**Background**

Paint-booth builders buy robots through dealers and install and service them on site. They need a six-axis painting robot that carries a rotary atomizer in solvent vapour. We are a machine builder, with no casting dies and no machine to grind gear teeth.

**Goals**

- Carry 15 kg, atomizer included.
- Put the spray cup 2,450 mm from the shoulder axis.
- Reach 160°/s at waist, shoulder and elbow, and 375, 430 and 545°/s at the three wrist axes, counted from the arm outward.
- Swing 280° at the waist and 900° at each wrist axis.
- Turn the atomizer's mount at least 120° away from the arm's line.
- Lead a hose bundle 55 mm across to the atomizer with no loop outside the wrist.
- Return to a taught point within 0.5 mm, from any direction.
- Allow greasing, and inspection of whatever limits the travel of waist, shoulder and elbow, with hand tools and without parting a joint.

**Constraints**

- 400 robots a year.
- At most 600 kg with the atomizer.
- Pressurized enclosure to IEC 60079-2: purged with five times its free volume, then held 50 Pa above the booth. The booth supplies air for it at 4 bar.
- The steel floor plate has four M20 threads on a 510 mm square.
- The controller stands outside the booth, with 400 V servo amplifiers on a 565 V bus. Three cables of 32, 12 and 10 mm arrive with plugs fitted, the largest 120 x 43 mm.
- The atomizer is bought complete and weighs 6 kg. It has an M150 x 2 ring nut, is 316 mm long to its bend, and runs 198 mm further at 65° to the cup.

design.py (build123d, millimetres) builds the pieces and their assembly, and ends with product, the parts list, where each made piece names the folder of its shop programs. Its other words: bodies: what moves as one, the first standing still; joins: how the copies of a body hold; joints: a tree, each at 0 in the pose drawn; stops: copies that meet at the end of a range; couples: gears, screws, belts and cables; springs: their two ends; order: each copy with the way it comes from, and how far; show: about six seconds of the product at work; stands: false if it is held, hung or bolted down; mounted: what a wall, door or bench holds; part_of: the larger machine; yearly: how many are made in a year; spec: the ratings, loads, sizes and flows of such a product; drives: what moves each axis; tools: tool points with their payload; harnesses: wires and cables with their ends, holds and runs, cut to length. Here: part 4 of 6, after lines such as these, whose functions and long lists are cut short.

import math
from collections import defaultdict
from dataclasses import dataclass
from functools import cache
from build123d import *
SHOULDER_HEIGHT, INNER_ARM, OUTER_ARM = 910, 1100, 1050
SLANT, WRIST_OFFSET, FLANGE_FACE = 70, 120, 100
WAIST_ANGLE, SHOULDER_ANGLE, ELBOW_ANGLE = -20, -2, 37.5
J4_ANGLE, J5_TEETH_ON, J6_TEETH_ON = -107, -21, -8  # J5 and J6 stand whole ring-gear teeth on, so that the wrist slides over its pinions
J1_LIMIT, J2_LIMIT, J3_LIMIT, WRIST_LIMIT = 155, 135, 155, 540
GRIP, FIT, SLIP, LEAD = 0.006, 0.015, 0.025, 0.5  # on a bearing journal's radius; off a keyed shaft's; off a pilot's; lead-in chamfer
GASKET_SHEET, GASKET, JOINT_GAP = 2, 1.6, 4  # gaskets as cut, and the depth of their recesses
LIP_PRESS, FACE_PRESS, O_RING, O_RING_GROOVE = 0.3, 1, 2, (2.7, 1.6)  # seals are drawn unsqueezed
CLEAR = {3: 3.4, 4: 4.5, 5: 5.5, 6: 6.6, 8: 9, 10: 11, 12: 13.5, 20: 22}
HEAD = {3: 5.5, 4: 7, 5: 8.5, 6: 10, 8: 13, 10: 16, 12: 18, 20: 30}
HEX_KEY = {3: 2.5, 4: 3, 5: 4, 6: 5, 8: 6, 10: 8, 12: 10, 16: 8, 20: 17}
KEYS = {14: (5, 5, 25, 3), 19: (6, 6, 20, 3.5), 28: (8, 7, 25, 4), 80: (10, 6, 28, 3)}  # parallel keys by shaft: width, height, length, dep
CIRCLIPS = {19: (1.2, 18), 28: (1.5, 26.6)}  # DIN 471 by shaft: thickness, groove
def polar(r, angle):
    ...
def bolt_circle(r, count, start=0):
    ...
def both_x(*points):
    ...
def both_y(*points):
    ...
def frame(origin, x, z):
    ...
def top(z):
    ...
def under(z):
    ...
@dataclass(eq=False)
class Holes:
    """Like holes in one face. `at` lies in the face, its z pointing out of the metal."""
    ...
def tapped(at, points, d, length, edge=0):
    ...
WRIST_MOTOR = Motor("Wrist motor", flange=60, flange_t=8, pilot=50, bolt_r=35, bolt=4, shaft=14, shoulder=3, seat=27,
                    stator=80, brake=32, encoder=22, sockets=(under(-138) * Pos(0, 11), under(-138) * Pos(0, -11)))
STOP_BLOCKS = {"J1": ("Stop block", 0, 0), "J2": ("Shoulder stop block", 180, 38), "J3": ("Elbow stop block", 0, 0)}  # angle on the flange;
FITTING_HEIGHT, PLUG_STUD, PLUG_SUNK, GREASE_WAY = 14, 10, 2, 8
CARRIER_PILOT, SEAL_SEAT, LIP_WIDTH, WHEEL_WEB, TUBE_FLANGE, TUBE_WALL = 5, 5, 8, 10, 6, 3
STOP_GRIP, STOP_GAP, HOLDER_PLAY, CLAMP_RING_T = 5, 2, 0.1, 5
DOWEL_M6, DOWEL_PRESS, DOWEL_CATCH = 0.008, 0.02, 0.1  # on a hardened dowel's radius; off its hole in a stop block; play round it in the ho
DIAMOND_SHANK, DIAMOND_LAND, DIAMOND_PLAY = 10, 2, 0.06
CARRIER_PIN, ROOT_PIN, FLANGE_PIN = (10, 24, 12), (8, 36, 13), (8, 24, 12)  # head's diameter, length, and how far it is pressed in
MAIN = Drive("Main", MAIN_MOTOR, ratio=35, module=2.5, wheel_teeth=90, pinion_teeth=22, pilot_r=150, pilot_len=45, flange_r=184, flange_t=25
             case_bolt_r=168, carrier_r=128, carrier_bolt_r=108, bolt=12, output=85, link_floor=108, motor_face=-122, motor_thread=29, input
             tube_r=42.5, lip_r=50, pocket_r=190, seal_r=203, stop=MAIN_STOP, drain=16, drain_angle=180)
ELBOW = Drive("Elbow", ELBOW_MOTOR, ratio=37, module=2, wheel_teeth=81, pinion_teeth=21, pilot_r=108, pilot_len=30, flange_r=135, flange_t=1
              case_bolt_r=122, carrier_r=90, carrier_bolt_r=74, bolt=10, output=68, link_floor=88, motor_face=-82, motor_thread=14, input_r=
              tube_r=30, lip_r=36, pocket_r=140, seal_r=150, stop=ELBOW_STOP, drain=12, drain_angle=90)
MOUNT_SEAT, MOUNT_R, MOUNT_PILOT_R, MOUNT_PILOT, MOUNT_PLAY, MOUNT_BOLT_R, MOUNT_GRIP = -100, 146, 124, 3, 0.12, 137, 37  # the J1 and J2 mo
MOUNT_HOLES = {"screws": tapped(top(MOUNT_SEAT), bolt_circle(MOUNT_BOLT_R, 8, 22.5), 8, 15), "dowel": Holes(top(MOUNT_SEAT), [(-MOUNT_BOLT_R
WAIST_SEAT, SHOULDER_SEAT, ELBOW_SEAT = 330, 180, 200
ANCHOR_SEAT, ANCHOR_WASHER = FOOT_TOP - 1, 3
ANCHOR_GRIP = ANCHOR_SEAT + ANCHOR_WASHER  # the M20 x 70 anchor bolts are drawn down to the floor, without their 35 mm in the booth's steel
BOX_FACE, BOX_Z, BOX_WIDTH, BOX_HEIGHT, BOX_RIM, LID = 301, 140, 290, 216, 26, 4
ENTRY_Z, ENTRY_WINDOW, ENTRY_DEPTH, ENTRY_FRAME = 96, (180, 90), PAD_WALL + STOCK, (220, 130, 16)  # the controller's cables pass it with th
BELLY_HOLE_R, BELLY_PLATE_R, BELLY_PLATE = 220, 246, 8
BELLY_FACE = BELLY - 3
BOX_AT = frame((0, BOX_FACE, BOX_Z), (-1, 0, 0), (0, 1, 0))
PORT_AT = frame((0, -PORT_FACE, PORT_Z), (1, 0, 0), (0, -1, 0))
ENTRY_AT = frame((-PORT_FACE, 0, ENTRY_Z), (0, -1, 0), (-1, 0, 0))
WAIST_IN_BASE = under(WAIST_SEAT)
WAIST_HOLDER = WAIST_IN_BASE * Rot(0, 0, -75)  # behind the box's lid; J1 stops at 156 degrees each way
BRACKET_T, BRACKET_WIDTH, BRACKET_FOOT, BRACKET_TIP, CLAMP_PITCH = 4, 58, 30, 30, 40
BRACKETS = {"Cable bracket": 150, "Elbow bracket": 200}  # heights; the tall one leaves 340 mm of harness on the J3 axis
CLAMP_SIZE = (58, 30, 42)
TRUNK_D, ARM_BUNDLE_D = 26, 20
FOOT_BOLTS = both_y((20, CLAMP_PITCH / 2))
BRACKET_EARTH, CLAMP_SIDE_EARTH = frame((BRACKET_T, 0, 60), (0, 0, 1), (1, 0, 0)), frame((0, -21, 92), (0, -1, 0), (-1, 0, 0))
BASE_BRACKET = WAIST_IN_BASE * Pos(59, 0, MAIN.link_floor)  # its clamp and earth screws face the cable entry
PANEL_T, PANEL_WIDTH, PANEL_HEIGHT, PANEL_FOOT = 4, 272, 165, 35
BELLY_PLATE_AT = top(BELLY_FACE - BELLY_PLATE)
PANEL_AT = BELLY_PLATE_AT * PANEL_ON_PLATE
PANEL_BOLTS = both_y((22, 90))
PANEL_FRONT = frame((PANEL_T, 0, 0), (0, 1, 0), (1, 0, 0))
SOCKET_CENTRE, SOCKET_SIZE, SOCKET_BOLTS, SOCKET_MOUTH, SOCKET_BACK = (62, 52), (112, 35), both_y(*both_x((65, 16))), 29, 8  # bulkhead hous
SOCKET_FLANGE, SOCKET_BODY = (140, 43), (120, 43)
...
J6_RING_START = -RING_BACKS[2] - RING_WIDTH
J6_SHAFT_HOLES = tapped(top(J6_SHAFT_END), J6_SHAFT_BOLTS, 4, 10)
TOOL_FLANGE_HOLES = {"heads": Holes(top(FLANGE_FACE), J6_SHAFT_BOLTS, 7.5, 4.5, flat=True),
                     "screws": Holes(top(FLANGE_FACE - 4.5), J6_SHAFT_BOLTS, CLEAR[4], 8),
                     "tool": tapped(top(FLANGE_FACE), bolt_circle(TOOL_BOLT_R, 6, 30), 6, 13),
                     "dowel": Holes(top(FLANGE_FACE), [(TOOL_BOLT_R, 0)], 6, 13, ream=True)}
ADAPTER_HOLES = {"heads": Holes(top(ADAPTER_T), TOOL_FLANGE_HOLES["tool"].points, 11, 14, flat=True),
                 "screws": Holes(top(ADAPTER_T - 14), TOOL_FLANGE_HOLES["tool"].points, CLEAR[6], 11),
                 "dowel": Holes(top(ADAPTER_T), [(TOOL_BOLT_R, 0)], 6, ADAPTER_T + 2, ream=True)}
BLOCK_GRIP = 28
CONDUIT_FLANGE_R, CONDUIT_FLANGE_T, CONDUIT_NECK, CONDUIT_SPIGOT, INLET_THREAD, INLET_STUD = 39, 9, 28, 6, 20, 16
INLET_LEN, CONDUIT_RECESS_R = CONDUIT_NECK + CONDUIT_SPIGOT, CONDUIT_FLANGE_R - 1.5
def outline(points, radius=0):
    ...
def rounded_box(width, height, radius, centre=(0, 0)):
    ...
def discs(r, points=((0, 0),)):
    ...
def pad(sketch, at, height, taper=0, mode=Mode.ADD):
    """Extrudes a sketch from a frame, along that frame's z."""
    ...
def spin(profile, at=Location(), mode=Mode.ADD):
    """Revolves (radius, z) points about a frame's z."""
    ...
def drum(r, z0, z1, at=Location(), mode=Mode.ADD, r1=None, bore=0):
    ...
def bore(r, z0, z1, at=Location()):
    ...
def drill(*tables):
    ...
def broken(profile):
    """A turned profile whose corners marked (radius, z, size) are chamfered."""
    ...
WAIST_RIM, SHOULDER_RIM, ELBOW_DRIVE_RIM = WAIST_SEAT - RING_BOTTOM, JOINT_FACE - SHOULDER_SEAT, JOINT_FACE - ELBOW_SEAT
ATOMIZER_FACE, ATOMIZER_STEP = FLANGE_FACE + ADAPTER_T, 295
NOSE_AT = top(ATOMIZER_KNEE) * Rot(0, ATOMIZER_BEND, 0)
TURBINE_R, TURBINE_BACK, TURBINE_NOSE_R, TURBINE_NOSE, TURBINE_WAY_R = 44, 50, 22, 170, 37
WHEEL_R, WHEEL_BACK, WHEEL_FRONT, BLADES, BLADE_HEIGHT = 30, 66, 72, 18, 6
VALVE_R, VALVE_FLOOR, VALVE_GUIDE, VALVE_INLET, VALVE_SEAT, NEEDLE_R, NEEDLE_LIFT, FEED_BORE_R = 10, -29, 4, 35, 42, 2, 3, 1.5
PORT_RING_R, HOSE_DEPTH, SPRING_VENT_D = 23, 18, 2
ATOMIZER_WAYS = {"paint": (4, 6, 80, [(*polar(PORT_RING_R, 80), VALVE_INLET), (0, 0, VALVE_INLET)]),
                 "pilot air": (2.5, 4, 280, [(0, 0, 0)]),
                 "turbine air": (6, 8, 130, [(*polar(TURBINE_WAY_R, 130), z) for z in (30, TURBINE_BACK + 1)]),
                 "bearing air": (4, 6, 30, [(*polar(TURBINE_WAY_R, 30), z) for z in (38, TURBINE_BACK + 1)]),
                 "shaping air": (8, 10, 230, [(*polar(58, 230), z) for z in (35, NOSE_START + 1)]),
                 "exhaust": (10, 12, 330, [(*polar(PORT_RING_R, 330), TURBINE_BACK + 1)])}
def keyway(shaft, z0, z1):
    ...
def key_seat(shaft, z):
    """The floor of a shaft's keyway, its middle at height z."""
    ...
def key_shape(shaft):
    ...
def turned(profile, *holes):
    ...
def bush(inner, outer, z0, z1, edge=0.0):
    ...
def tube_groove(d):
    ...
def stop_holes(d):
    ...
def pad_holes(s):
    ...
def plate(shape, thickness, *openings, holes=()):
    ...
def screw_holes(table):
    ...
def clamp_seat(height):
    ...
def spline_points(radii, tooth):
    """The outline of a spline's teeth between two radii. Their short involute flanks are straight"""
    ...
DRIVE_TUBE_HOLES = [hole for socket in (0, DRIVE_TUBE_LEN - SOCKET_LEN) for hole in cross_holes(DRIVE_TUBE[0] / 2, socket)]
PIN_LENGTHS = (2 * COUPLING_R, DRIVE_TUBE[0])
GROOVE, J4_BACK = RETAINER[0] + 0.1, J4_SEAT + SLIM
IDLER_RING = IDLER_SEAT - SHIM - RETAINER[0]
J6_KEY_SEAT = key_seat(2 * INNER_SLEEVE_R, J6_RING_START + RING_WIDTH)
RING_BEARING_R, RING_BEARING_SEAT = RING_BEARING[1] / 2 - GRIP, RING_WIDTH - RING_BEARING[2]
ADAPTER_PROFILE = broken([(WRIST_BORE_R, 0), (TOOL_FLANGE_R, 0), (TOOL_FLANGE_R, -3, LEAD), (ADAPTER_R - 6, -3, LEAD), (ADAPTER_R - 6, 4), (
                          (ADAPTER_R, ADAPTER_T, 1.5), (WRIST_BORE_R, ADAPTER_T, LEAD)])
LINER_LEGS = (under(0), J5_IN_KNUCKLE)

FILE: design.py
def seal_ring_profile(r, end=SEAL_RING_LEN):
    """The hard land of a wrist seal, with a lead-in for the lip at each end. It also backs the bearing's inner ring."""
    inner, land = r - SEAL_RING_GRIP, r + 3
    return broken([(inner, 0, LEAD), (land - 0.6, 0), (land, 1.2), (land, end - 1.2), (land - 0.6, end), (inner, end, LEAD)])


@cache
def make_seal_ring(r, length=SEAL_RING_LEN):
    return turned(seal_ring_profile(r, length))


@cache
def make_atomizer_adapter():
    return turned(ADAPTER_PROFILE, *ADAPTER_HOLES.values())


def cap_profile(cap):
    r = cap.bearing_r
    return broken([(r + 5, -CAP_SPIGOT), (r + SLIM - 0.05, -CAP_SPIGOT, LEAD), (r + SLIM - 0.05, CAP_GAP), (cap.r, CAP_GAP), (cap.r, CAP_T, LEAD),
                   (r + 7, CAP_T, 0.3), (r + 7, CAP_T - WRIST_SEAL), (r + 5, CAP_T - WRIST_SEAL)])


def cap_holes(cap):
    return Holes(top(CAP_T), cap.bolts, CLEAR[3], CAP_T + 1, sink=6.8)


@cache
def make_bearing_cap(cap):
    return turned(cap_profile(cap), cap_holes(cap))


# ================================================================ bought parts
def polygon(across_flats, sides):
    return outline(bolt_circle(across_flats / 2 / math.cos(math.pi / sides), sides, 180 / sides))


@cache
def make_screw(standard, d, length):
    """ISO 4762 cap, ISO 7380 button or ISO 10642 countersunk screw."""
    head = {"ISO4762": [(d / 2, 0), (HEAD[d] / 2, 0), (HEAD[d] / 2, d, 0.1 * d), (0, d)],
            "ISO7380": [(d / 2, 0), (0.875 * d, 0), (0.875 * d, 0.1 * d), (0.7 * d, 0.35 * d), (0.42 * d, 0.55 * d), (0, 0.55 * d)],
            "ISO10642": [(d / 2, -0.62 * d), (1.12 * d, 0), (0, 0)]}[standard]
    key = HEX_KEY[d] if standard == "ISO4762" else 2 * d / 3
    with BuildPart() as screw:
        spin(broken([(0, -length), (d / 2, -length, 0.1 * d), *head]))
        pad(polygon(key, 6), under(head[-1][1]), 0.45 * d, mode=Mode.SUBTRACT)
    return screw.part


@cache
def make_ring(inner, outer, height, edge=0.0):
    """Spacers, washers and pins."""
    return turned(bush(inner, outer, 0, height, edge))


def make_stop_dowel(s):
    d, length = s.dowel
    return make_ring(0, d / 2 + DOWEL_M6, length, 1)


@cache
def make_diamond_pin(d, length, shank):
    """The round shank is pressed in. The head bears toward +y and -y only."""
    r = (d - DIAMOND_PLAY) / 2
    with BuildPart() as pin:
        spin(broken([(0, shank), (r, shank), (r, length, 2 * LEAD), (0, length)]))
        pad(outline(both_y(*both_x((0.7 * r, 0), (0.45 * DIAMOND_LAND, r)))), top(shank), length, mode=Mode.INTERSECT)
        spin(broken([(0, 0), (DIAMOND_SHANK / 2 + DOWEL_M6, 0, LEAD), (DIAMOND_SHANK / 2 + DOWEL_M6, shank), (0, shank)]))
    return pin.part


@cache
def make_pull_dowel():
    return turned(bush(0, 3 + DOWEL_M6, 0, J5_PIN_LEN, LEAD), J5_PIN_THREAD)


@cache
def make_lip_seal(land_r, seat_r, height, grip=LIP_PRESS / 2):
    press = math.copysign(LIP_PRESS, seat_r - land_r)
    lip, heel, rim = land_r - press, land_r + 0.3 * (seat_r - land_r), seat_r + math.copysign(grip, press)
    return turned([(heel, 0), (rim, 0), (rim, height), (heel, height), (lip, 0.65 * height), (lip, 0.45 * height)])


@cache
def make_o_ring(r, z):
    with BuildPart() as ring:
        with Locations(top(z + O_RING_GROOVE[0] / 2)):
            Torus(r, O_RING / 2)
    return ring.part


def make_tube_seal(d):
    r, z = tube_groove(d)[1]
    return make_o_ring(r + O_RING / 2, z)


@cache
def make_face_seal(d):
    r, height = d.seal_r + LIP_PRESS, SEAL_SEAT + JOINT_GAP + FACE_PRESS
    return turned([(r - 9, 0), (r, 0), (r, SEAL_SEAT), (r - 5, SEAL_SEAT), (r - 1, height), (r - 3, height), (r - 9, SEAL_SEAT)])


@cache
def make_circlip(inner, outer, thickness):
    return plate(discs(outer), thickness, discs(inner), rounded_box(2 * (outer - inner), 3, 0, ((inner + outer) / 2, 0)))


def make_retainer(r):
    """Spiral retaining ring in a shaft's groove."""
    root = r - RETAINER[2]
    return make_circlip(root, root + RETAINER[1], RETAINER[0])


@cache
def make_key(shaft):
    return plate(key_shape(shaft), KEYS[shaft][1])


@cache
def make_race(bore_d, outer_d, width, which):
    """A bearing's inner or outer ring; the rolling row is one ridge on the inner ring."""
    pitch, ridge, middle = (bore_d + outer_d) / 4, (outer_d - bore_d) / 10, width / 2
    r, edge = (pitch - 0.25, bore_d / 2) if which == "inner" else (pitch + 0.25, outer_d / 2)
    track = pitch + ridge + (0 if which == "inner" else 0.25)
    return turned(broken([(edge, 0, 0.3), (r, 0), (r, middle - ridge), (track, middle), (r, middle + ridge), (r, width), (edge, width, 0.3)]))


@cache
def make_hk_cup():
    with BuildPart() as cup:
        Cylinder(HK_OD / 2, HK_L)
        fillet(cup.edges().filter_by(GeomType.CIRCLE), 0.8 * HK_WALL)  # drawn and rolled over
        Cylinder(HK_OD / 2 - HK_WALL, HK_L - 2 * HK_WALL, mode=Mode.SUBTRACT)
        Cylinder(HK_BORE / 2 + 0.2 * HK_NEEDLE, HK_L, mode=Mode.SUBTRACT)  # the lips keep the cage in
    return Pos(0, 0, HK_L / 2) * cup.part


def make_hk_needles():
    middle, room = (HK_BORE + HK_NEEDLE) / 2, HK_L - 2 * HK_WALL
    with BuildPart() as needles:
        Cylinder(middle + 0.25 * HK_NEEDLE, room - 0.2)  # the cage
        Cylinder(middle - 0.2 * HK_NEEDLE, room, mode=Mode.SUBTRACT)
        with PolarLocations(middle, HK_N):
            Cylinder(HK_NEEDLE / 2 - 0.01, room - 0.4 * HK_NEEDLE - 0.6)
    return Pos(0, 0, HK_L / 2) * needles.part


def square_flange(size, bolt_r, bolt):
    with BuildSketch() as flange:
        Rectangle(size, size)
        Circle(bolt_r + 1.2 * bolt, mode=Mode.INTERSECT)
    return flange.sketch


@cache
def make_motor_stator(m):
    with BuildPart() as case:
        pad(square_flange(m.flange, m.bolt_r, m.bolt), under(0), m.flange_t)
        pad(polygon(m.flange - 2, 8), under(-m.flange_t), m.stator - m.flange_t)
        spin(bush(0, m.pilot / 2 - SLIP, -1, 3, LEAD))
        bore(0.27 * m.flange + 0.5, 9 - m.stator, -m.flange_t - 4)
        bore(m.shaft / 2 + 2.05, -m.stator, 3)
        drill(Holes(top(0), m.bolts, CLEAR[m.bolt], m.flange_t, flat=True))
    return case.part


@cache
def make_motor_rotor(m):
    r, core, end = m.shaft / 2 - FIT, 0.27 * m.flange, m.shoulder + m.seat
    journal, tail = m.shaft / 2 + 2, -m.stator - m.brake - m.encoder / 2
    tip = [(r, end, LEAD), (0, end)]
    if m.shaft in CIRCLIPS:
        thickness, root = CIRCLIPS[m.shaft]
        tip = [(r, end), (root / 2, end), (root / 2, end + thickness + 0.1), (r, end + thickness + 0.1), (r, end + 4, LEAD), (0, end + 4)]
    with BuildPart() as rotor:
        spin(broken([(0, tail), (journal, tail), (journal, 9.1 - m.stator), (core, 9.1 - m.stator), (core, -m.flange_t - 4.1),
                     (journal, -m.flange_t - 4.1), (journal, m.shoulder), (r, m.shoulder), *tip]))
        pad(key_shape(m.shaft), key_seat(m.shaft, m.shoulder + m.seat / 2), 8, mode=Mode.SUBTRACT)
    return rotor.part


@cache
def make_motor_brake(m):
    with BuildPart() as brake:
        spin(bush(m.shaft / 2 + 2.05, 0.43 * m.flange, -m.stator - m.brake, -m.stator, 1))
        if m is not WRIST_MOTOR:
            drum(13, -20, 0, m.sockets[0])
    return brake.part


@cache
def make_motor_encoder(m):
    front = -m.stator - m.brake
    with BuildPart() as encoder:
        spin(bush(0, max(0.27 * m.flange, 26), front - m.encoder, front, 2))
        bore(m.shaft / 2 + 2.05, front - m.encoder / 2 - 1, front)
        if m is WRIST_MOTOR:
            for at in m.sockets:
                pad(rounded_box(18, 13, 1), at * under(0), 5)
        else:
            drum(8, -16, 0, m.sockets[1])
    return encoder.part


def reducer_threads(d):
    return {"carrier": tapped(top(d.output), d.carrier_bolts, d.bolt, 2 * d.bolt), "input": tapped(under(d.wheel_seat), d.wheel_bolts, 6, 12)}


def main_races(d, gap):
    """The line between a reducer's case and carrier, with the two rows of its angular contact bearings."""
    r = d.carrier_r - SLIP + gap
    return [p for z in (14 - d.pilot_len, d.output - 30) for p in ((r, z - 8), (r + 8, z), (r, z + 8))]


@cache
def make_reducer_case(d):
    r, end = d.carrier_r - SLIP + 0.1, d.output - 14
    profile = [(r, -d.pilot_len), (d.pilot_r - SLIP, -d.pilot_len, 1), (d.pilot_r - SLIP, 0), (d.flange_r, 0, 1), (d.flange_r, d.flange_t, 1),
               (d.pilot_r - 2, d.flange_t), (d.pilot_r - 2, end, 1), (r, end), *main_races(d, 0.1)[::-1]]
    holes = ((d.case_bolts, CLEAR[d.bolt]), ([(d.stop.dowel_r, 0)], d.stop.dowel[0]))
    return turned(broken(profile), *(Holes(top(d.flange_t), points, size, d.flange_t, flat=True) for points, size in holes))


@cache
def make_reducer_carrier(d):
    r = d.carrier_r - SLIP
    profile = [(d.tube_r + 7.05, -d.pilot_len), (r, -d.pilot_len), *main_races(d, 0), (r, d.output, LEAD), (d.tube_r + 1, d.output),
               (d.tube_r + 1, 0.1), (d.tube_r + 11.05, 0.1), (d.tube_r + 11.05, -12.1), (d.tube_r + 7.05, -12.1)]
    grease = Holes(top(d.output), [polar(d.drain_r, d.drain_angle)], GREASE_WAY, d.output + d.pilot_len)
    return turned(broken(profile), reducer_threads(d)["carrier"], d.pin_hole, grease)


@cache
def make_reducer_input(d):
    r = d.input_r - SLIP
    profile = [(d.tube_r + 1.5, d.wheel_seat), (r, d.wheel_seat, LEAD), (r, -d.pilot_len - 1), (d.tube_r + 7, -d.pilot_len - 1),
               (d.tube_r + 7, -12), (d.tube_r + 11, -12), (d.tube_r + 11, 0), (d.tube_r + 1.5, 0)]
    return turned(broken(profile), reducer_threads(d)["input"])


GEARHEAD_THREADS = [tapped(top(0), GEARHEAD_BOLTS, 5, 10), tapped(under(-GEARHEAD_LEN), WRIST_MOTOR.bolts, 4, 10)]


@cache
def make_gearhead_case():
    with BuildPart() as case:
        pad(square_flange(WRIST_MOTOR.flange, WRIST_MOTOR.bolt_r, WRIST_MOTOR.bolt), top(-GEARHEAD_LEN), 18)
        drum(30.5, 18 - GEARHEAD_LEN, 0)
        spin(bush(0, GEARHEAD_PILOT / 2 - SLIP, -1, 3, LEAD))
        pilot = WRIST_MOTOR.pilot / 2
        spin([(0, -GEARHEAD_LEN), (pilot, -GEARHEAD_LEN), (pilot, 3.5 - GEARHEAD_LEN), (13.05, 3.5 - GEARHEAD_LEN), (13.05, -46.1),
              (20.05, -46.1), (20.05, -15.9), (8.55, -15.9), (8.55, 3), (0, 3)], mode=Mode.SUBTRACT)
        drill(*GEARHEAD_THREADS)
    return case.part


@cache
def make_gearhead_input():
    with BuildPart() as sun:
        spin([(7, 4 - GEARHEAD_LEN), (13, 4 - GEARHEAD_LEN), (13, -46), (20, -46), (20, -40.1), (0, -40.1), (0, -44), (7, -44)])
        keyway(WRIST_MOTOR.shaft, -GEARHEAD_LEN, -44)
    return sun.part


@cache
def make_gearhead_output():
    r = GEARHEAD_NECK_R
    with BuildPart() as carrier:
        spin(broken([(0, -40), (20, -40), (20, -16), (r, -16), (r, GEARHEAD_SHOULDER, LEAD), (0, GEARHEAD_SHOULDER)]))
        pad(outline(spline_points(SPLINE_SHAFT_R, SPLINE_TOOTH - SPLINE_PLAY)), top(GEARHEAD_SHOULDER), SPLINE_LEN + COUPLING_FLOAT)
    return carrier.part


@cache
def make_cable_clamp(bundle):
    """Two-shell clamp to DIN 3015, group 4; the bundle runs along y."""
    length, width, height = CLAMP_SIZE
    with BuildPart() as clamp:
        add(plate(rounded_box(length, width, 5), height, discs(CLEAR[6] / 2, both_x((CLAMP_PITCH / 2, 0)))))
        bore(bundle / 2, -width, width, top(height / 2) * Rot(90, 0, 0))
    return clamp.part


@cache
def make_eye_bolt():  # DIN 580 M20
    with BuildPart() as eye:
        spin(broken([(0, -30), (10, -30, 1.5), (10, 0), (20, 0), (20, 8), (14, 14), (0, 14)]))
        with Locations(top(36.5) * Rot(0, 90, 0)):
            Torus(28, 8)
    return eye.part


@cache
def make_plug(d, head, height):
    """Hexagon plug or fitting."""
    with BuildPart() as plug:
        spin(broken([(0, -PLUG_STUD), (d / 2, -PLUG_STUD, 1), (d / 2, height, 2), (0, height)]))
        pad(polygon(head, 6), top(0), 7)
    return plug.part


@cache
def make_flush_plug(d):  # DIN 906, whose thread is fine and tapered
    with BuildPart() as plug:
        spin(bush(0, d / 2, -8, 0, LEAD))
        pad(polygon(d / 2, 6), under(0), 4, mode=Mode.SUBTRACT)
    return plug.part


@cache
def make_relief_valve():
    """Drawn shut. Its stud reaches through the port plate and carries the flow switch."""
    with BuildPart() as valve:
        spin(broken([(0, -VENT_STUD), (VENT_THREAD / 2, -VENT_STUD, 1), (VENT_THREAD / 2, 0), (10, 0), (10, 14, 2), (0, 14)]))
        pad(polygon(22, 6), top(0), 7)
        bore(VENT_BORE / 2, -VENT_STUD, 7)
    return valve.part


@cache
def make_flow_switch():
    """All air that leaves the robot comes in by its cross hole. The socket is at its far end."""
    inlet = -0.7 * FLOW_SWITCH_LEN
    with BuildPart() as switch:
        spin(bush(0, FLOW_SWITCH_R, -FLOW_SWITCH_LEN, 0, 1))
        bore(VENT_THREAD / 2, -14, 0)
        bore(VENT_BORE / 2, inlet - 8, 0)
        bore(VENT_BORE / 2 + 1, -FLOW_SWITCH_R, FLOW_SWITCH_R, top(inlet) * Rot(90, 0, 0))
    return switch.part


@cache
def make_air_inlet():
    r = INLET_THREAD / 2
    return turned(broken([(0, -INLET_LEN), (7, -INLET_LEN, 1), (7, -INLET_STUD), (r, -INLET_STUD, 1), (r, 0), (21, 0), (21, 8, 3), (0, 8)]))


@cache
def make_cable_entry():
    """Split frame whose three inserts seal and clamp the power, the signal and the blue purge cable."""
    thickness = ENTRY_FRAME[2]
    with BuildPart() as entry:
        add(plate(rounded_box(*ENTRY_FRAME[:2], 8), thickness, screw_holes(BASE_HOLES["entry"])))
        for x, cable in ((-56, 32), (0, 12), (66, 10)):
            pad(rounded_box(cable + 26, 60, 4, (x, 0)), top(thickness), 6)
            bore(cable / 2, thickness, thickness + 6, Pos(x, 0))
    return entry.part


@cache
def make_power_socket():
    width, height = SOCKET_SIZE
    with BuildPart() as socket:
        add(plate(rounded_box(*SOCKET_FLANGE, 4), 4, discs(CLEAR[4] / 2, SOCKET_BOLTS)))
        pad(rounded_box(*SOCKET_BODY, 4), top(4), SOCKET_MOUTH - 4)
        pad(rounded_box(width - 2, height - 1, 4), under(0), SOCKET_BACK)
    return socket.part


@cache
def make_purge_socket(coding):
    """Its insert has one keyway (A), a rib (B) or two keyways (D), so that no plug fits another's socket."""
    with BuildPart() as socket:
        spin(broken([(0, -M12_TAIL), (M12_THREAD / 2, -M12_TAIL), (M12_THREAD / 2, 0), (10, 0), (10, 4, 0.4), (6, 4), (6, -5), (4.2, -5), (4.2, 3.5), (0, 3.5)]))
        for y in (4.2, -4.2)[:1 + (coding == "D")]:
            pad(rounded_box(0.9, 1, 0, (0, y)), top(-5), 8.5, mode=Mode.ADD if coding == "B" else Mode.SUBTRACT)
        pad(discs(0.7, M12_PINS), under(-M12_TAIL), M12_CUP)
        drill(Holes(top(3.5), M12_PINS, 1, 9, flat=True))
    return socket.part


@cache
def make_socket_nut():
    return plate(polygon(19, 6), M12_NUT, discs(M12_THREAD / 2))


@cache
def make_purge_unit(knob):
    """Regulator (with a knob), purge valve (with a coil) or pressure switch, on a foot plate with a hose port behind."""
    with BuildPart() as unit:
        add(plate(rounded_box(40, PURGE_PITCH + 12, 4), 4, discs(CLEAR[4] / 2, both_y((0, PURGE_PITCH / 2)))))
        pad(rounded_box(40, 40, 5), top(4), PURGE_HEIGHT - 4)
        drum(7, -PANEL_T, 0)
        if knob:
            drum(15, PURGE_HEIGHT, PURGE_HEIGHT + knob, r1=13)
    return unit.part


TURRET = Rot(0, 0, WAIST_ANGLE)
INNER = TURRET * top(SHOULDER_HEIGHT) * Rot(0, SHOULDER_ANGLE, 0) * frame((0, 0, 0), (0, 0, 1), (0, 1, 0))
OUTER = TURRET * top(SHOULDER_HEIGHT) * Rot(0, SHOULDER_ANGLE, 0) * top(INNER_ARM) * Rot(0, ELBOW_ANGLE, 0)
WRIST = OUTER * frame((OUTER_ARM, 0, 0), (0, 1, 0), (1, 0, 0))
KNUCKLE_1 = WRIST * Rot(0, 0, J4_ANGLE)
KNUCKLE_2 = KNUCKLE_1 * J5_IN_KNUCKLE * Rot(0, 0, J5_ANGLE)
HAND = KNUCKLE_2 * J6_IN_KNUCKLE * Rot(0, 0, J6_ANGLE)
NOSE = HAND * NOSE_AT


def meshed(angle, gear):
    """How far a bevel is turned when its mate is turned by `angle`: as far, and half a tooth on."""
    return angle + 180 / gear.teeth


IDLER_ANGLE = meshed(J6_ANGLE, J6_BEVEL)
SLEEVE_ANGLES = (0, meshed(J5_ANGLE, J5_BEVEL), meshed(J5_ANGLE + IDLER_ANGLE, J6_BEVEL))
IDLER = KNUCKLE_2 * Rot(0, 0, IDLER_ANGLE)
SLEEVE_5, SLEEVE_6 = (KNUCKLE_1 * Rot(0, 0, angle) for angle in SLEEVE_ANGLES[1:])


def point(at, x=0, y=0, z=0):
    return [round(v, 3) for v in (at * Pos(x, y, z)).position]


def way(at, x=0, y=0, z=1):
    return [round(v, 6) for v in (at * Pos(x, y, z)).position - at.position]


# ================================================================ the fitter's list: every copy, its body and its step
PLACES, BODIES, SCREWS = defaultdict(list), defaultdict(list, base=[]), {}
JOINS, JOINTS, COUPLES, MOTORS, CLAMPS, EARTHS = [], [], [], {}, {}, {}
SCREW_NAMES = {"ISO4762": "Cap screw", "ISO7380": "Button screw", "ISO10642": "Sunk screw"}


def put(piece, body, *places):
    names = [f"{piece}-{len(PLACES[piece]) + k + 1}" for k in range(len(places))]
    PLACES[piece] += places
    BODIES[body] += names
    return names


def step(names, at, travel):
    """The copies come in along the z of `at`."""
    return {"put": names, "from": way(at), "travel": travel}


def fit(piece, body, at, travel, side=1):
    return step(put(piece, body, at), at if side > 0 else at * under(0), travel)


def group(name, steps, at, travel):
    return [{"group": name, "steps": steps}, step(["@" + name], at, travel)]


def screws(body, spots, d, length, standard="ISO4762", path=None):
    piece = f"{SCREW_NAMES[standard]} M{d}x{length}"
    SCREWS[piece] = f"{standard} M{d}x{length}"
    names = put(piece, body, *spots)
    return {"put": names, "path": path} if path else step(names, spots[0], length + 5)


def screw_into(body, link, holes, grip, length, standard="ISO4762", path=None):
    return screws(body, [link * at for at in holes.spots(grip)], holes.d, length, standard, path)


def last(piece):
    return f"{piece}-{len(PLACES[piece])}"


def join(a, b, how="press"):
    JOINS.append([last(a), last(b), how])


def retain(piece, body, at, host, travel, side=1):
    """A ring that springs into its groove."""
    sprung = fit(piece, body, at, travel, side)
    join(piece, host, "snap")
    return sprung


def hinge(name, on, moves, at, limit=None, angle=0):
    JOINTS.append({"name": name, "type": "hinge", "on": on, "moves": moves, "at": point(at), "axis": way(at),
                   **({"range": [-limit - angle, limit - angle]} if limit else {})})

def couple(follows, drive, ratio, follower, driver, **more):
    COUPLES.append({"follows": follows, "drive": drive, "ratio": ratio, "between": [last(follower), last(driver)], **more})


def dowels(piece, body, link, holes, depth, host):
    spots = [link * at for at in holes.spots(-depth)]
    names = put(piece, body, *spots)
    JOINS.extend([name, last(host), "press"] for name in names)
    return step(names, spots[0], depth + 5)


def pin_pair(pin, body, link, holes, host):
    """A round dowel, and a diamond pin whose lands lie square to the line between the two."""
    d, length, depth = pin
    return [dowels(f"{kind} {d}x{length}", body, link, Holes(spot * Rot(0, 0, 90), [(0, 0)], d, depth), depth, host)
            for kind in ("Dowel", "Diamond pin") for spot in holes[kind.lower()].spots()]


def bearing(name, outer_body, inner_body, at):
    return put(f"{name} outer ring", outer_body, at) + put(f"{name} inner ring", inner_body, at)


def servo(axis, m, body, at):
    """A motor with its key, as it lies on the bench."""
    rotor, case = f"{axis} rotor", at * Rot(0, 0, -90 if axis == "J1" else 0)
    names = [n for part in ("stator", "rotor", "brake", "encoder") for n in put(f"{m.name} {part}", *((rotor, at) if part == "rotor" else (body, case)))]
    MOTORS[axis] = (m, case, names)
    hinge(rotor, body, rotor, at)
    return [{"put": names}, fit(f"Key {KEYS[m.shaft][0]}", rotor, at * key_seat(m.shaft, m.shoulder + m.seat / 2), 10)]


def cover(body, link, at, holes, gasket, lid, grip, length, standard, travel):
    return [fit(gasket, body, link * at * top(-GASKET), travel), fit(lid, body, link * at, travel), screw_into(body, link, holes, grip, length, standard)]


def stop_block(block, d, body, at, length):
    s, holes = d.stop, stop_holes(d)
    bench = [{"put": put(block, body, at)}, dowels("Dowel {}x{}".format(*s.dowel), body, at, holes["dowel"], s.dowel_in_block, block)]
    return [*group(f"dowelled {last(block)}", bench, at, 100), screws(body, [at * spot for spot in holes["screws"].spots()], d.bolt, length, path=[way(at, z=110)])]


def stop_holder(d, body, link, holder, holes, path, screw_path=None):
    """A holder goes in and out with both its pads while the joint stays closed."""
    s, at = d.stop, link * holder * under(d.pocket_floor)
    bench = [{"put": put(f"{s.name} holder", body, at)}]
    for seat in pad_holes(s):
        bench += [fit(f"{s.name} pad", body, at * seat.at, 40), screw_into(body, at, seat, s.pad_floor, s.pad_screw[1], "ISO7380", [way(at * seat.at, z=80)])]
    name = f"padded {last(f'{s.name} holder')}"
    return [{"group": name, "steps": bench}, {"put": ["@" + name], "path": path}, screw_into(body, link, holes["stop holder"], s.ear_t, s.ear_screw, path=screw_path)]


def reducer(axis, d, at, housing, link, link_at):
    """A reducer with its centre gear goes into its housing; two of the case screws go through the stop block."""
    wheel, turned_on = f"{axis} input", at * Rot(0, 0, 180 / d.wheel_teeth * (1 - d.pinion_teeth % 2))
    block, angle, _ = STOP_BLOCKS[axis]
    case = at * Rot(0, 0, angle)
    unit = put(f"{d.name} reducer case", housing, case) + put(f"{d.name} reducer carrier", link, link_at) + put(f"{d.name} reducer input", wheel, turned_on)
    steps = group(f"{axis} reducer", [{"put": unit}, fit(f"{d.name} centre gear", wheel, turned_on, 20, -1),
                                      screw_into(wheel, turned_on, reducer_threads(d)["input"], WHEEL_WEB, 20)], at, 160)
    hinge(wheel, housing, wheel, at)
    couple(wheel, axis, -d.ratio if axis != "J2" else d.ratio, f"{d.name} reducer input", f"{d.name} reducer carrier", unit=True)
    seats, length = [case * Pos(*p, d.flange_t) for p in d.case_bolts[1:-1]], 45 if d is MAIN else 35
    return [*steps, screws(housing, seats, d.bolt, length), *stop_block(block, d, housing, case * top(d.flange_t), length + STOP_GRIP),
            dowels("Diamond pin 10x24", link, link_at, d.pin_hole, d.pin_hole.depth, f"{d.name} reducer carrier")]


def face_seal(d, body, at, rim, host):
    seal = fit(f"{d.name} face seal", body, at * under(rim + JOINT_GAP + SEAL_SEAT), 15)
    join(f"{d.name} face seal", host)
    return seal


def earth_screw(name, body, at):
    """Takes a ring terminal, whose wire leaves along x, on bare metal."""
    screw = screws(body, [at], 4, 6)
    EARTHS[f"{name} earth"] = {"on": screw["put"][0], "by": "ring M4", "at": point(at), "out": way(at, 1, 0, 0), "row": way(at)}
    return screw


def carrier_fixing(d, body, link, at, holes):
    tube = f"{d.name} cable tube"
    bench = [{"put": put(tube, body, link * at)}, fit(f"{d.name} tube seal", body, link * at, 240, -1)]  # the O-ring is stretched over the tube
    return [fit(f"{d.name} clamp ring", body, link * at * top(d.link_floor), 230),
            screws(body, [link * s for s in holes["carrier"].spots(CLAMP_RING_T)], d.bolt, 50 if d is MAIN else 40),
            *group(f"sealed {last(tube)}", bench, link * at, 460), screw_into(body, link, holes["tube"], TUBE_FLANGE, 16),
            fit(f"{d.name} drain plug", body, link * holes["drain"].at * top(-PLUG_SUNK), 50)]


def lip_seal(d, at, housing, host):
    seal = fit(f"{d.name} lip seal", housing, at * top(d.gear_floor - LIP_WIDTH), 100)
    join(f"{d.name} lip seal", host)
    return seal


def main_motor(axis, d, at, housing):
    """The motor with its pinion."""
    m, shaft, rotor = d.motor, at * d.motor_at, f"{axis} rotor"
    bench = [*servo(axis, m, housing, shaft), fit(f"{d.name} pinion", rotor, shaft * top(m.shoulder), 40),
             retain(f"Circlip {m.shaft}", rotor, shaft * top(m.shoulder + m.seat), f"{m.name} rotor", 10)]
    return [*group(f"{axis} motor", bench, at * under(0), 320),
            screw_into(housing, at, d.housing_holes(Location())["motor"], m.flange_t, 35 if d is MAIN else 25, path=[way(at, z=-320)])]


def spur_stage(axis, d):
    couple(f"{axis} rotor", f"{axis} input", -d.wheel_teeth / d.pinion_teeth, f"{d.name} pinion", f"{d.name} centre gear")


def mounted_motor(axis, at, vent, path):
    """A motor goes into the turret on its mount, which is screwed on from the reducer's side."""
    bench = [{"put": put("Motor mount", "turret", at)}, dowels("Dowel 8x24", "turret", at, MOUNT_HOLES["dowel"], 13, "Motor mount"),
             lip_seal(MAIN, at, "turret", "Motor mount"), *main_motor(axis, MAIN, at, "turret"),
             *(fit(piece, "turret", at * spot, 15) for piece, spot in zip(("Hose fitting", vent), MOUNT_BACK_HOLES["grease"].spots()))]
    return [{"group": f"{axis} mount", "steps": bench}, {"put": [f"@{axis} mount"], "path": path},
            screw_into("turret", at, MOUNT_HOLES["screws"], MOUNT_GRIP, 50, path=[way(at, z=170)])]


CLAMP_BOLTS = both_x((CLAMP_PITCH / 2, 0))


def clamp(name, body, at, bundle):
    """The clamp's upper shell comes off again to take the harness"""
    piece = f"Cable clamp {bundle}"
    steps = [fit(piece, body, at, 20), screws(body, [at * Pos(x, y, CLAMP_SIZE[2]) for x, y in CLAMP_BOLTS], 6, 50)]
    CLAMPS[name] = {"by": last(piece), "at": point(at, z=CLAMP_SIZE[2] / 2), "along": way(at, 0, 1, 0)}
    return steps


def bracket(name, body, at, turn, bundle, earth=BRACKET_EARTH, piece="Cable bracket"):
    bench = [{"put": put(piece, body, at)}, *clamp(name, body, at * clamp_seat(BRACKETS[piece]) * Rot(0, 0, turn), bundle)]
    if earth is not None:
        bench.append(earth_screw(name, body, at * earth * Rot(0, 0, turn)))
    return [*group(f"{name} bracket", bench, at, 450), screws(body, [at * Pos(x, y, BRACKET_T) for x, y in FOOT_BOLTS], 6, 12)]


PANEL = PANEL_AT * PANEL_FRONT


def purge_bracket():
    at = BELLY_PLATE_AT * PURGE_BRACKET_ON_PLATE
    bench = [{"put": put("Purge bracket", "base", at)}]
    for name, (_, centre) in PURGE_SOCKETS.items():
        seat = at * frame((0, *centre), (0, 1, 0), (-1, 0, 0))
        bench += [fit(f"{name} socket", "base", seat, 25), fit("Socket nut", "base", seat * under(-BRACKET_T), 20)]
    return [*group("purge sockets", bench, at, 20), screw_into("base", BELLY_PLATE_AT, PURGE_BRACKET_HOLES, BRACKET_T, 12, "ISO7380")]


def tray():
    """The belly plate with the connector panel, the encoder board and the purge parts."""
    board_spots = [PANEL_AT * at for at in PANEL_HOLES["board"].spots()]
    bench = [{"put": put("Connector panel", "base", PANEL_AT)},
             fit("Power socket", "base", PANEL * Pos(*SOCKET_CENTRE), 40), screw_into("base", PANEL_AT, PANEL_HOLES["socket"], 4, 8),
             step(put("Purge regulator", "base", PANEL * Pos(*REGULATOR_CENTRE)) + put("Purge valve", "base", PANEL * Pos(*VALVE_CENTRE)), PANEL, 20),
             fit("Pressure switch", "base", PANEL * Pos(*SWITCH_CENTRE), 20),
             screw_into("base", PANEL_AT, PANEL_HOLES["purge"], 4, 8), step(put("Board spacer", "base", *board_spots), PANEL, 20),
             fit("Encoder board", "base", PANEL * Pos(*BOARD_CENTRE, BOARD_SPACER), 40), screw_into("base", PANEL_AT, PANEL_HOLES["board"], BOARD_SPACER + BOARD_T, 16),
             earth_screw("panel", "base", PANEL_AT * PANEL_HOLES["earth"].spots()[0]), *(fit("Breather", "base", BELLY_PLATE_AT * at, 15) for at in BREATHERS.spots()),
             *purge_bracket()]
    bench[1:1] = [fit("Belly plate", "base", BELLY_PLATE_AT, 20, -1),
                  screws("base", [PANEL_AT * Pos(x, y, PANEL_T) for x, y in PANEL_BOLTS], 6, 12, "ISO7380")]
    return [fit("Belly gasket", "base", under(BELLY_FACE + GASKET), 30), *group("tray", bench, under(0), 200),
            screw_into("base", Location(), BASE_HOLES["belly"], BELLY_PLATE, 20, "ISO7380")]


def pedestal():
    """Turret and base are joined in a turnover stand, as the waist's screws go in from below."""
    waist = TURRET * WAIST_IN_TURRET
    steps = [{"put": put("Turret", "turret", TURRET)}, *mounted_motor("J1", waist, "Hose fitting", [[0, 0, 160], way(TURRET, 0, -520, 0)]),
             *reducer("J1", MAIN, waist, "turret", "base", WAIST_IN_BASE)]
    spur_stage("J1", MAIN)
    hinge("J1", "base", "turret", top(WAIST_SEAT), J1_LIMIT, WAIST_ANGLE)
    bench = [{"put": put("Base", "base", Location())}, face_seal(MAIN, "base", WAIST_IN_BASE, WAIST_RIM, "Base"),
             fit("Mastering block", "base", BASE_HOLES["block"].at, 20), screw_into("base", Location(), BASE_HOLES["block"], BLOCK_GRIP, 45)]
    steps += [*group("base", bench, under(0), 160), *carrier_fixing(MAIN, "base", Location(), WAIST_IN_BASE, BASE_HOLES),
              *bracket("base", "base", BASE_BRACKET, 0, TRUNK_D, CLAMP_SIDE_EARTH), *tray()]
    return [{"group": "pedestal", "steps": steps}, {"put": ["@pedestal"]},
            *({"put": put(piece, "base", at * top(lift)), "path": [[0, 0, 2 * ANCHOR_GRIP + 5], [x, y, 0]]}
              for at, (x, y) in zip(BASE_HOLES["anchor"].spots(), ANCHORS) for piece, lift in (("Anchor washer", 0), ("Anchor bolt", ANCHOR_WASHER))),
            *cover("base", Location(), PORT_AT, BASE_HOLES["port"], "Conduit gasket", "Conduit flange", CONDUIT_FLANGE_T, 20, "ISO4762", 20),
            fit("Air inlet", "base", PORT_AT * top(CONDUIT_NECK), 40)]


def shoulder():
    at = TURRET * SHOULDER_IN_TURRET
    steps = [*mounted_motor("J2", at, "Vent plug", [way(at, z=-60), way(at, -45, 0, 0), way(at, z=-480)]),
             *reducer("J2", MAIN, at, "turret", "inner arm", INNER * SHOULDER_IN_ARM)]
    spur_stage("J2", MAIN)
    hinge("J2", "turret", "inner arm", at, J2_LIMIT, SHOULDER_ANGLE)
    bench = [{"put": put("Inner arm", "inner arm", INNER)},
             face_seal(MAIN, "inner arm", INNER * SHOULDER_IN_ARM, SHOULDER_RIM, "Inner arm"),
             face_seal(ELBOW, "inner arm", INNER * ELBOW_IN_ARM, ELBOW_DRIVE_RIM, "Inner arm"),
             earth_screw("arm", "inner arm", INNER * ARM_EARTH * Rot(0, 0, 180)),
             *clamp("lower", "inner arm", INNER * ARM_CLAMPS[0], ARM_BUNDLE_D), *clamp("upper", "inner arm", INNER * ARM_CLAMPS[1], ARM_BUNDLE_D)]
    return [*steps, *group("inner arm", bench, at, 120), *carrier_fixing(MAIN, "inner arm", INNER, SHOULDER_IN_ARM, ARM_SHOULDER_HOLES),
            *bracket("waist", "turret", TURRET * WAIST_BRACKET, 90, TRUNK_D), *bracket("shoulder", "turret", at * MOUNT_BRACKET, 0, ARM_BUNDLE_D, earth=None),
            fit("Lifting eye", "turret", TURRET * EYE_AT * Rot(0, 0, 5), 40), *(fit("Grease fitting", "turret", TURRET * seat, 20) for seat in PLUG_SEATS)]


def elbow():
    at, body = OUTER * DRIVE_IN_ELBOW, "outer arm"
    bench = [{"put": put("Elbow housing", body, OUTER)}, lip_seal(ELBOW, at, body, "Elbow housing"), *reducer("J3", ELBOW, at, body, "inner arm", INNER * ELBOW_IN_ARM)]
    hinge("J3", "inner arm", body, at, J3_LIMIT, 90 + ELBOW_ANGLE)
    face = OUTER * ELBOW_FACE_AT
    motor = main_motor("J3", ELBOW, at, body)
    spur_stage("J3", ELBOW)
    outlet = [{"put": put("Port plate", body, face)}, fit("Relief valve", body, face * Pos(*VENT, PORT_PLATE_T), 25), fit("Flow switch", body, face * Pos(*VENT), 20, -1)]
    return [*group("elbow", bench, at * under(0), 100), *carrier_fixing(ELBOW, "inner arm", INNER, ELBOW_IN_ARM, ARM_ELBOW_HOLES),
            fit("Grease nipple", body, OUTER * ELBOW_HOLES["grease"].at, 15), *motor, *bracket("elbow", body, OUTER * ELBOW_BRACKET, 0, ARM_BUNDLE_D, piece="Elbow bracket"),
            fit("Port gasket", body, face * top(-GASKET), 20), *group("outlet", outlet, face, 70),
            screw_into(body, OUTER, ELBOW_HOLES["port plate"], PORT_PLATE_T, 20, "ISO7380"),
            *(step(put(piece, body, *(face * Pos(x, y, PORT_PLATE_T + lift) for x, y in PUMP_PORTS)), face, 20) for piece, lift in (("Cap gasket", -GASKET), ("Port cap", 0))),
            screw_into(body, face, PORT_PLATE_HOLES[1], PORT_CAP_T, 12),
            step(put("Port plug", body, *(at * top(PORT_CAP_T) for at in PLACES["Port cap"])), face, 15),
            *pin_pair(ROOT_PIN, body, OUTER, ELBOW_HOLES, "Elbow housing")]


def outer_arm():
    """The motor plate with three geared motors, the welded beam, and the three shafts, which go in from the wrist's end."""
    body, back = "outer arm", WRIST * top(PLATE_BACK)
    plate_steps, shaft_steps = [{"put": put("Motor plate", body, back)}], []
    beam = WRIST * top(BEAM_START)
    weldment = [{"put": put("Beam", body, beam)}, fit("Root flange", body, back * top(MOTOR_PLATE_T), 20, -1), *pin_pair(FLANGE_PIN, body, beam, BEAM_END_HOLES, "Beam"),
                fit("End flange", body, WRIST * top(BEAM_END), 20), screw_into(body, beam, BEAM_END_HOLES["screws"], BEAM_GRIP, 30)]
    join("Root flange", "Beam", "weld")  # TIG fillet weld; the beam's far end is then milled square and drilled
    for k, axis in enumerate(("J4", "J5", "J6")):
        shaft, rotor, line = f"{axis} shaft", f"{axis} rotor", WRIST * Pos(*SHAFTS[k])
        mesh = SHAFT_ANGLES[k] + 180 + (180 - (J4_ANGLE + SLEEVE_ANGLES[k] - SHAFT_ANGLES[k]) * RING_TEETH) / SHAFT_TEETH
        head, spun = line * top(PLATE_BACK), line * Rot(0, 0, mesh)
        unit = put("Gearhead case", body, head) + put("Gearhead input", rotor, head) + put("Gearhead output", shaft, spun * top(PLATE_BACK))
        bench = [*servo(axis, WRIST_MOTOR, body, head * top(-GEARHEAD_LEN)), step(unit, head, 40),
                 screw_into(body, head, GEARHEAD_THREADS[1], WRIST_MOTOR.flange_t, 16)]
        plate_steps += group(f"{axis} geared motor", bench, head * under(0), 50)
        seat = spun * top(COLLAR_BACK - SHAFT_BEARING[2])
        bench = [{"put": put(f"{axis} pinion shaft", shaft, spun * top(COLLAR_BACK))}, step(bearing("Shaft bearing", body, shaft, seat), seat * under(0), 50),
                 fit("Drive tube", shaft, spun * top(DRIVE_TUBE_START), 40, -1), fit("Tube cap", shaft, spun * top(DRIVE_TUBE_START + TUBE_CAP_SEAT), 15, -1),
                 *(fit(piece, shaft, spun * top(COUPLING_START), 40, -1) for piece in ("Coupling", "Coupling seal"))]
        join("Tube cap", "Drive tube")
        for hole, length in zip(DRIVE_TUBE_HOLES, (length for length in PIN_LENGTHS for _ in CROSS_PINS)):
            bench.append(fit(f"Spring pin 6x{length}", shaft, spun * top(DRIVE_TUBE_START) * hole.at * top(-(DRIVE_TUBE[0] + length) / 2), 40))
            join(f"Spring pin 6x{length}", "Drive tube")
        shaft_steps += group(shaft, bench, WRIST, 580)
        join("Shaft bearing outer ring", "End flange")
        join("Shaft bearing inner ring", f"{axis} pinion shaft")
        hinge(shaft, body, shaft, seat)
        couple(rotor, shaft, GEARHEAD_RATIO, "Gearhead input", "Gearhead output", unit=True)
    plate_steps.append(screws(body, [back * at for at in MOTOR_PLATE_HOLES["heads"].spots(-MOTOR_PLATE_HOLES["heads"].depth)], 5, 12))
    return [*group("wrist motors", plate_steps, WRIST, 230), *group("beam", weldment, WRIST, 50),
            screw_into(body, OUTER, ELBOW_HOLES["root"], MOTOR_PLATE_T + ROOT_FLANGE_T, 35, path=[way(WRIST, z=45), way(WRIST, -300, 0, 0)]), *shaft_steps,
            *({"put": put("Keeper washer", body, WRIST * Pos(x, y, COLLAR_BACK)), "path": [way(WRIST, z=3), way(WRIST, x, y, 0)]} for x, y in KEEPERS),
            screw_into(body, WRIST * top(BEAM_END), END_FLANGE_HOLES["keepers"], KEEPER[2], 10), retain("Hose guide", body, WRIST * top(BEAM_END), "End flange", 15, -1),
            step(bearing("Sleeve bearing", body, "J6 sleeve", WRIST * top(COLLAR_BACK - SLEEVE_BEARING[2])), WRIST, 100),
            *pin_pair(FLANGE_PIN, body, WRIST * top(BEAM_END), END_FLANGE_PINS, "End flange"),
            *(fit(piece, body, WRIST * Pos(*spot) * under(BEAM_END), 15) for piece, spot in zip(("Vent plug", "Grease nipple"), END_FLANGE_HOLES["grease"].points))]


def slim(r, at, housing, shaft, journal, travel):
    """A slim crossed roller bearing, tight on its journal."""
    names = bearing(f"Bearing {2 * r}", housing, shaft, at)
    JOINS.append([names[1], f"{journal}-1", "press"])
    return step(names, at, travel)


def capped(cap, body, at, travel=30):
    face = at * top(cap.face)
    steps = [fit(f"{cap.name} bearing cap", body, face, travel), screws(body, [face * s for s in cap_holes(cap).spots(-0.04)], 3, 10, "ISO10642"),
             fit(f"{cap.name} seal", body, face * top(CAP_T - WRIST_SEAL), travel)]
    join(f"{cap.name} seal", f"{cap.name} bearing cap")
    return steps


def liner_seal(body, leg, travel):
    seal = fit("Liner seal", body, PLACES["Wrist liner"][-1] * leg * top(LINER_LEG - LINER_SEAL), travel)
    join("Liner seal", "Wrist liner")
    return seal


def liner(body, at):
    """A liner goes into the gear before it. Its second seal follows once the knuckle is over it."""
    bench = [{"put": put("Wrist liner", body, at)}, liner_seal(body, LINER_LEGS[0], 10)]
    return group(f"sealed {last('Wrist liner')}", bench, at, 30)


def seal_ring(axis, body, at, journal, travel, side=1):
    ring = fit(f"{axis} seal ring", body, at, travel, side)
    join(f"{axis} seal ring", journal)
    return ring


def sleeve(axis, r, at, travel):
    """A sleeve goes through its bearing, with a shim on either side of the inner ring."""
    piece, shim = f"{axis} sleeve", f"Shim {2 * r}"
    return [fit(shim, piece, at * top(-J4_SEAT), 50), fit(piece, piece, at * under(0), travel, -1), fit(shim, piece, at * top(-J4_BACK - SHIM), travel, -1),
            retain(f"Retaining ring {2 * r}", piece, at * top(-J4_BACK - SHIM - RETAINER[0]), piece, travel, -1)]

def wrist():
    """The collar goes over the sleeves from behind, as the J4 ring gear's flange doesn't pass its bearing bosses."""
    arm, first, second, rear, seat = "outer arm", "first knuckle", "second knuckle", WRIST * under(0), top(-J4_BACK)
    sleeves = [{"put": put("J4 ring gear", first, KNUCKLE_1)}, slim(OUTER_SLEEVE_R, KNUCKLE_1 * seat, first, "J5 sleeve", "J5 sleeve", 20),
               fit("Presser ring 128", first, KNUCKLE_1 * top(-J4_SEAT), 15), *sleeve("J5", OUTER_SLEEVE_R, SLEEVE_5, 110),
               slim(INNER_SLEEVE_R, SLEEVE_5 * seat, "J5 sleeve", "J6 sleeve", "J6 sleeve", 50),
               fit("Presser ring 98", "J5 sleeve", SLEEVE_5 * top(-J4_SEAT), 40), *sleeve("J6", INNER_SLEEVE_R, SLEEVE_6, 200)]
    collar = [{"put": put("Collar", arm, WRIST)}]
    for axis, centre in zip(("J4", "J5", "J6"), SHAFTS):
        at = WRIST * Pos(*centre, NOSE_BOSS_FACE + 1)
        collar.append(step(put("Nose bearing cup", arm, at) + put("Nose bearing needles", f"{axis} shaft", at), rear, 100))
        join("Nose bearing cup", "Collar")
    knuckle = [{"put": put("First knuckle", first, KNUCKLE_1)}, seal_ring("J4", first, KNUCKLE_1 * top(-J4_SEAT), "First knuckle", 25, -1)]
    idler = [{"put": put("J5 bevel hub", second, KNUCKLE_2)}, slim(IDLER_R, KNUCKLE_2 * top(IDLER_SEAT), second, "idler", "Bevel idler", 40),
             fit("Presser ring 118", second, KNUCKLE_2 * top(IDLER_SEAT + SLIM), 30), fit("Shim 100", "idler", IDLER * top(IDLER_SEAT + SLIM), 30),
             fit("Bevel idler", "idler", IDLER, 70), fit("Shim 100", "idler", IDLER * top(IDLER_SEAT - SHIM), 40, -1),
             retain("Retaining ring 100", "idler", IDLER * top(IDLER_RING), "Bevel idler", 40, -1)]
    ring = SLEEVE_5 * top(RING_BACKS[1])
    j5_ring = [{"put": put("J5 ring gear", "J5 sleeve", ring)}, step(bearing("Ring bearing", "J5 sleeve", "J6 sleeve", ring * top(RING_BEARING_SEAT)), ring, 20)]
    join("Ring bearing outer ring", "J5 ring gear")
    j5, j6 = KNUCKLE_1 * J5_IN_KNUCKLE, KNUCKLE_2 * J6_IN_KNUCKLE
    bench = [*sleeves, *liner(first, KNUCKLE_1), slim(J4_R, WRIST * seat, arm, first, "First knuckle", 140), *group("collar", collar, rear, 175), *capped(J4_CAP, arm, WRIST, 130),
             *group("knuckle", knuckle, WRIST, 140), screw_into(first, KNUCKLE_1, KNUCKLE_1_HOLES["hub"], HUB_FLANGE_T + CAP_GAP, 20),
             *group("J5 ring", j5_ring, rear, 80), screw_into("J5 sleeve", SLEEVE_5 * under(0), OUTER_SLEEVE_HOLES, RING_WIDTH - J5_RING_HOLES[0].depth, 20),
             {"put": put("Key 10", "J6 sleeve", SLEEVE_6 * under(0) * J6_KEY_SEAT), "path": [way(SLEEVE_6, 6, 0, 0), way(rear, z=50)]},
             fit("J6 ring gear", "J6 sleeve", SLEEVE_6 * under(-J6_RING_START), 50),
             *(screw_into("J6 sleeve", SLEEVE_6 * under(0), holes, J6_SCREW_SEAT - INNER_SLEEVE_R, 10) for holes in INNER_SLEEVE_HOLES),
             liner_seal(first, LINER_LEGS[1], 40), *group("idler", idler, j5, 60), slim(J5_R, j5 * top(J5_SEAT), first, second, "J5 bevel hub", 45),
             fit("Shim 130", second, KNUCKLE_2 * top(J5_SEAT + SLIM), 40),
             seal_ring("J5", second, KNUCKLE_2 * top(J5_SEAT + SLIM + SHIM), "J5 bevel hub", 40), *capped(J5_CAP, first, j5), *liner(second, KNUCKLE_2 * top(WRIST_OFFSET)),
             fit("Second knuckle", second, KNUCKLE_2, 100), *(screw_into(second, KNUCKLE_2, holes, J5_SCREW_SEAT - J5_R, 12) for holes in J5_HUB_HOLES),
             *(dowels("Dowel 6x18", second, KNUCKLE_2, holes, KNUCKLE_2_R[0] - J5_PIN_FOOT, "Second knuckle") for holes in KNUCKLE_2_PINS), liner_seal(second, LINER_LEGS[1], 50),
             fit("J6 output gear", "hand", HAND, 70), fit("Shim 90", "hand", HAND * top(J6_SEAT - SHIM), 25), slim(J6_R, j6 * top(J6_SEAT), second, "hand", "J6 output gear", 25),
             fit("Shim 90", "hand", HAND * top(J6_SEAT + SLIM), 25),
             *capped(J6_CAP, second, j6), fit("Tool flange", "hand", HAND, 20), screw_into("hand", HAND, J6_SHAFT_HOLES, FLANGE_FACE - 4.5 - J6_SHAFT_END, 16),
             *(fit("Wrist plug", body, link * hole.at * top(-PLUG_SUNK), 15) for body, link, hole in zip((first, second), (KNUCKLE_1, KNUCKLE_2), KNUCKLE_PLUGS)),
             *(fit("Wrist vent plug", first, KNUCKLE_1 * hole.at * top(-PLUG_SUNK), 15) for hole in KNUCKLE_VENTS)]
    join("Sleeve bearing outer ring", "End flange")  # the J6 sleeve slides in the inner ring, so the wrist comes off as a unit
    hinge("J4", arm, first, WRIST * seat, WRIST_LIMIT, J4_ANGLE + 90)
    hinge("J5", first, second, j5 * top(J5_SEAT), WRIST_LIMIT, J5_ANGLE + 180)
    hinge("J6", second, "hand", j6 * top(J6_SEAT), WRIST_LIMIT, J6_ANGLE)
    hinge("J5 sleeve", first, "J5 sleeve", WRIST * seat)
    hinge("J6 sleeve", "J5 sleeve", "J6 sleeve", WRIST * seat)
    hinge("idler", second, "idler", j5 * top(IDLER_SEAT))
    couple("J5 sleeve", "J5", 1, "J5 sleeve", "J5 bevel hub")
    couple("idler", "J6", 1, "Bevel idler", "J6 output gear")
    couple("J6 sleeve", "idler", 1, "J6 sleeve", "Bevel idler")
    # The wrist is a differential: the J5 shaft follows J4 + J5 and the J6 shaft J4 + J5 + J6. Each couple names the last term only
    for axis, ring in (("J4", "J4"), ("J5", "J5 sleeve"), ("J6", "J6 sleeve")):
        couple(f"{axis} shaft", ring, -RING_TEETH / SHAFT_TEETH, f"{axis} pinion shaft", f"{axis} ring gear")
    return [*group("wrist", bench, WRIST, 100), screws(arm, [WRIST * Pos(x, y, COLLAR_SCREW_SEAT) for x, y in COLLAR_BOLTS], 8, 50, path=[way(WRIST, z=130), way(WRIST, -250, 0, 0)]),
            screw_into(arm, WRIST, COLLAR_HOLES["rear screws"], END_FLANGE_T, 35)]


def stop_holders():
    """J1's goes in through the connection box, those of J2 and J3 under the long cover."""
    return [*stop_holder(MAIN, "base", Location(), WAIST_HOLDER, BASE_HOLES, [[0, 0, -71], [-40, 25, 0], [0, 200, 0]], [[0, 0, -40], [-20, 0, 0], [0, 220, 0]]),
            *stop_holder(MAIN, "inner arm", INNER, SHOULDER_HOLDER, ARM_SHOULDER_HOLES, [way(INNER, z=180)]),
            *stop_holder(ELBOW, "inner arm", INNER, ELBOW_HOLDER, ARM_ELBOW_HOLES, [way(INNER, z=180)])]


def atomizer():
    """It comes complete, and its ring nut draws it onto the adapter."""
    parts = (("body", "hand", HAND), ("nut", "hand", HAND), ("shroud", "hand", NOSE), ("turbine", "hand", NOSE), ("feed tube", "hand", NOSE), ("spring", "hand", NOSE * top(VALVE_FLOOR)),
             ("needle", "needle", NOSE), ("spindle", "bell", NOSE), ("bell cup", "bell", NOSE))
    hinge("bell", "hand", "bell", NOSE * top((WHEEL_FRONT + TURBINE_NOSE) / 2))  # the booth's air spins it, at up to 60000 rpm
    JOINTS.append({"name": "paint valve", "type": "slide", "on": "hand", "moves": "needle", "at": point(NOSE), "axis": way(NOSE, z=-1), "range": [0, NEEDLE_LIFT]})
    return step([name for part, body, at in parts for name in put(f"Atomizer {part}", body, at)], HAND, 40)


def atomizer_port(name):
    return point(HAND, *polar(PORT_RING_R, ATOMIZER_WAYS[name][2]), ATOMIZER_FACE + HOSE_DEPTH / 2)


def covers_and_tool():
    return [*cover("base", Location(), BOX_AT, BASE_HOLES["lid"], "Box gasket", "Box lid", LID, 16, "ISO7380", 20),
            *cover("base", Location(), ENTRY_AT, BASE_HOLES["entry"], "Entry gasket", "Cable entry", ENTRY_FRAME[2], 25, "ISO4762", 20),
            *cover("turret", TURRET, SEAM_AT, TURRET_HOLES["dome"], "Dome gasket", "Dome", DOME_FLANGE - 5, 16, "ISO4762", 300),
            *cover("inner arm", INNER, top(ARM_RIM), ARM_HOLES["cover"], "Arm gasket", "Arm cover", ARM_COVER, 16, "ISO7380", 20),
            *cover("outer arm", OUTER, ELBOW_SEAM_AT, ELBOW_HOLES["cover"], "Elbow gasket", "Elbow cover", PAN_FLANGE - 5, 16, "ISO4762", 200),
            fit("Atomizer adapter", "hand", HAND * top(FLANGE_FACE), 20), screw_into("hand", HAND, TOOL_FLANGE_HOLES["tool"], ADAPTER_T - 14, 20),
            dowels("Dowel 6x40", "hand", HAND * top(FLANGE_FACE), ADAPTER_HOLES["dowel"], ADAPTER_T + 8, "Atomizer adapter"), atomizer()]


ORDER = [*pedestal(), *shoulder(), *elbow(), *outer_arm(), *wrist(), *stop_holders(), *covers_and_tool()]


# ================================================================ wiring
# The controller stands in a cabinet of its own. Its three cables are clamped in the cable entry. Those for power and encoders plug into the panel's front,
#   behind the base's lid, and the harness's crimp contacts go into the back of the power socket. The blue one, of three screened pairs, plugs into the purge bracket.
# Rails, dead until the purge is done: 400 V three-phase from six servo amplifiers (J1, J2 11 A; J3 6 A; J4 to J6 1.6 A) and 24 V from six brake outputs
#   (0.4 to 1.2 A), both through the power socket; 5 V 0.9 A for the encoders through J7 and the 1.5 A fuse.
#   All phases, switched from a 565 V bus, lie in 830 V inserts: J1 and J2 on 40 A contacts, J3 to J6 on 16 A. Insert E has only earths, and F only the brakes.
# Rails, always live and intrinsically safe: 3.3 V from the 3.6 V cell on the encoder board, limited to 3.6 mA for each encoder; 8 V for each of the two
#   switches and 12 V 30 mA for the purge valve, each from its own barrier through its own socket and screened cable, whose screen is earthed in the cabinet only.
# Each motor has U, V, W, earth and its brake's pair on one plug, and three screened twisted pairs from its encoder to J1 to J6 of the board.
#   The screens' drain wires go through the board to the earthed panel and to the shell of J7.
# Each motor's thermal protector reports through its encoder. Panel, base, turret, inner arm and elbow each have an earth wire and screw.
# The purge controller lets the amplifiers' contactor close only after the flow switch has reported 200 l/min for 9 minutes: over five times the housings' 305 l.
#   The pressure switch opens it and calls for a new purge; the cabinet's stop button opens it too. The spring brakes then hold.
#   Both switches have NAMUR resistors, so a bridged or broken line reads as a fault, not as a closed contact.
# The clamps are closed with J1 to J3 at mid-range, so the harness twists equally both ways: under 500 degrees a metre of its length on each axis.
ENCODER_PINS = [("+5V", "red", 0.14), ("GND", "black", 0.14), ("{}_DP", "white", 0.02), ("{}_DN", "blue", 0.02), ("{}_BAT", "orange", 0.00003), ("GND", "brown", 0.00003),
                ("SCREEN", "grey", 0)]
PURGE_PINS = [("{}_A", "brown", 0.03), ("{}_SCREEN", "grey", 0), ("{}_B", "blue", 0.03)]  # the pair lies on opposite pins, 5.5 mm apart
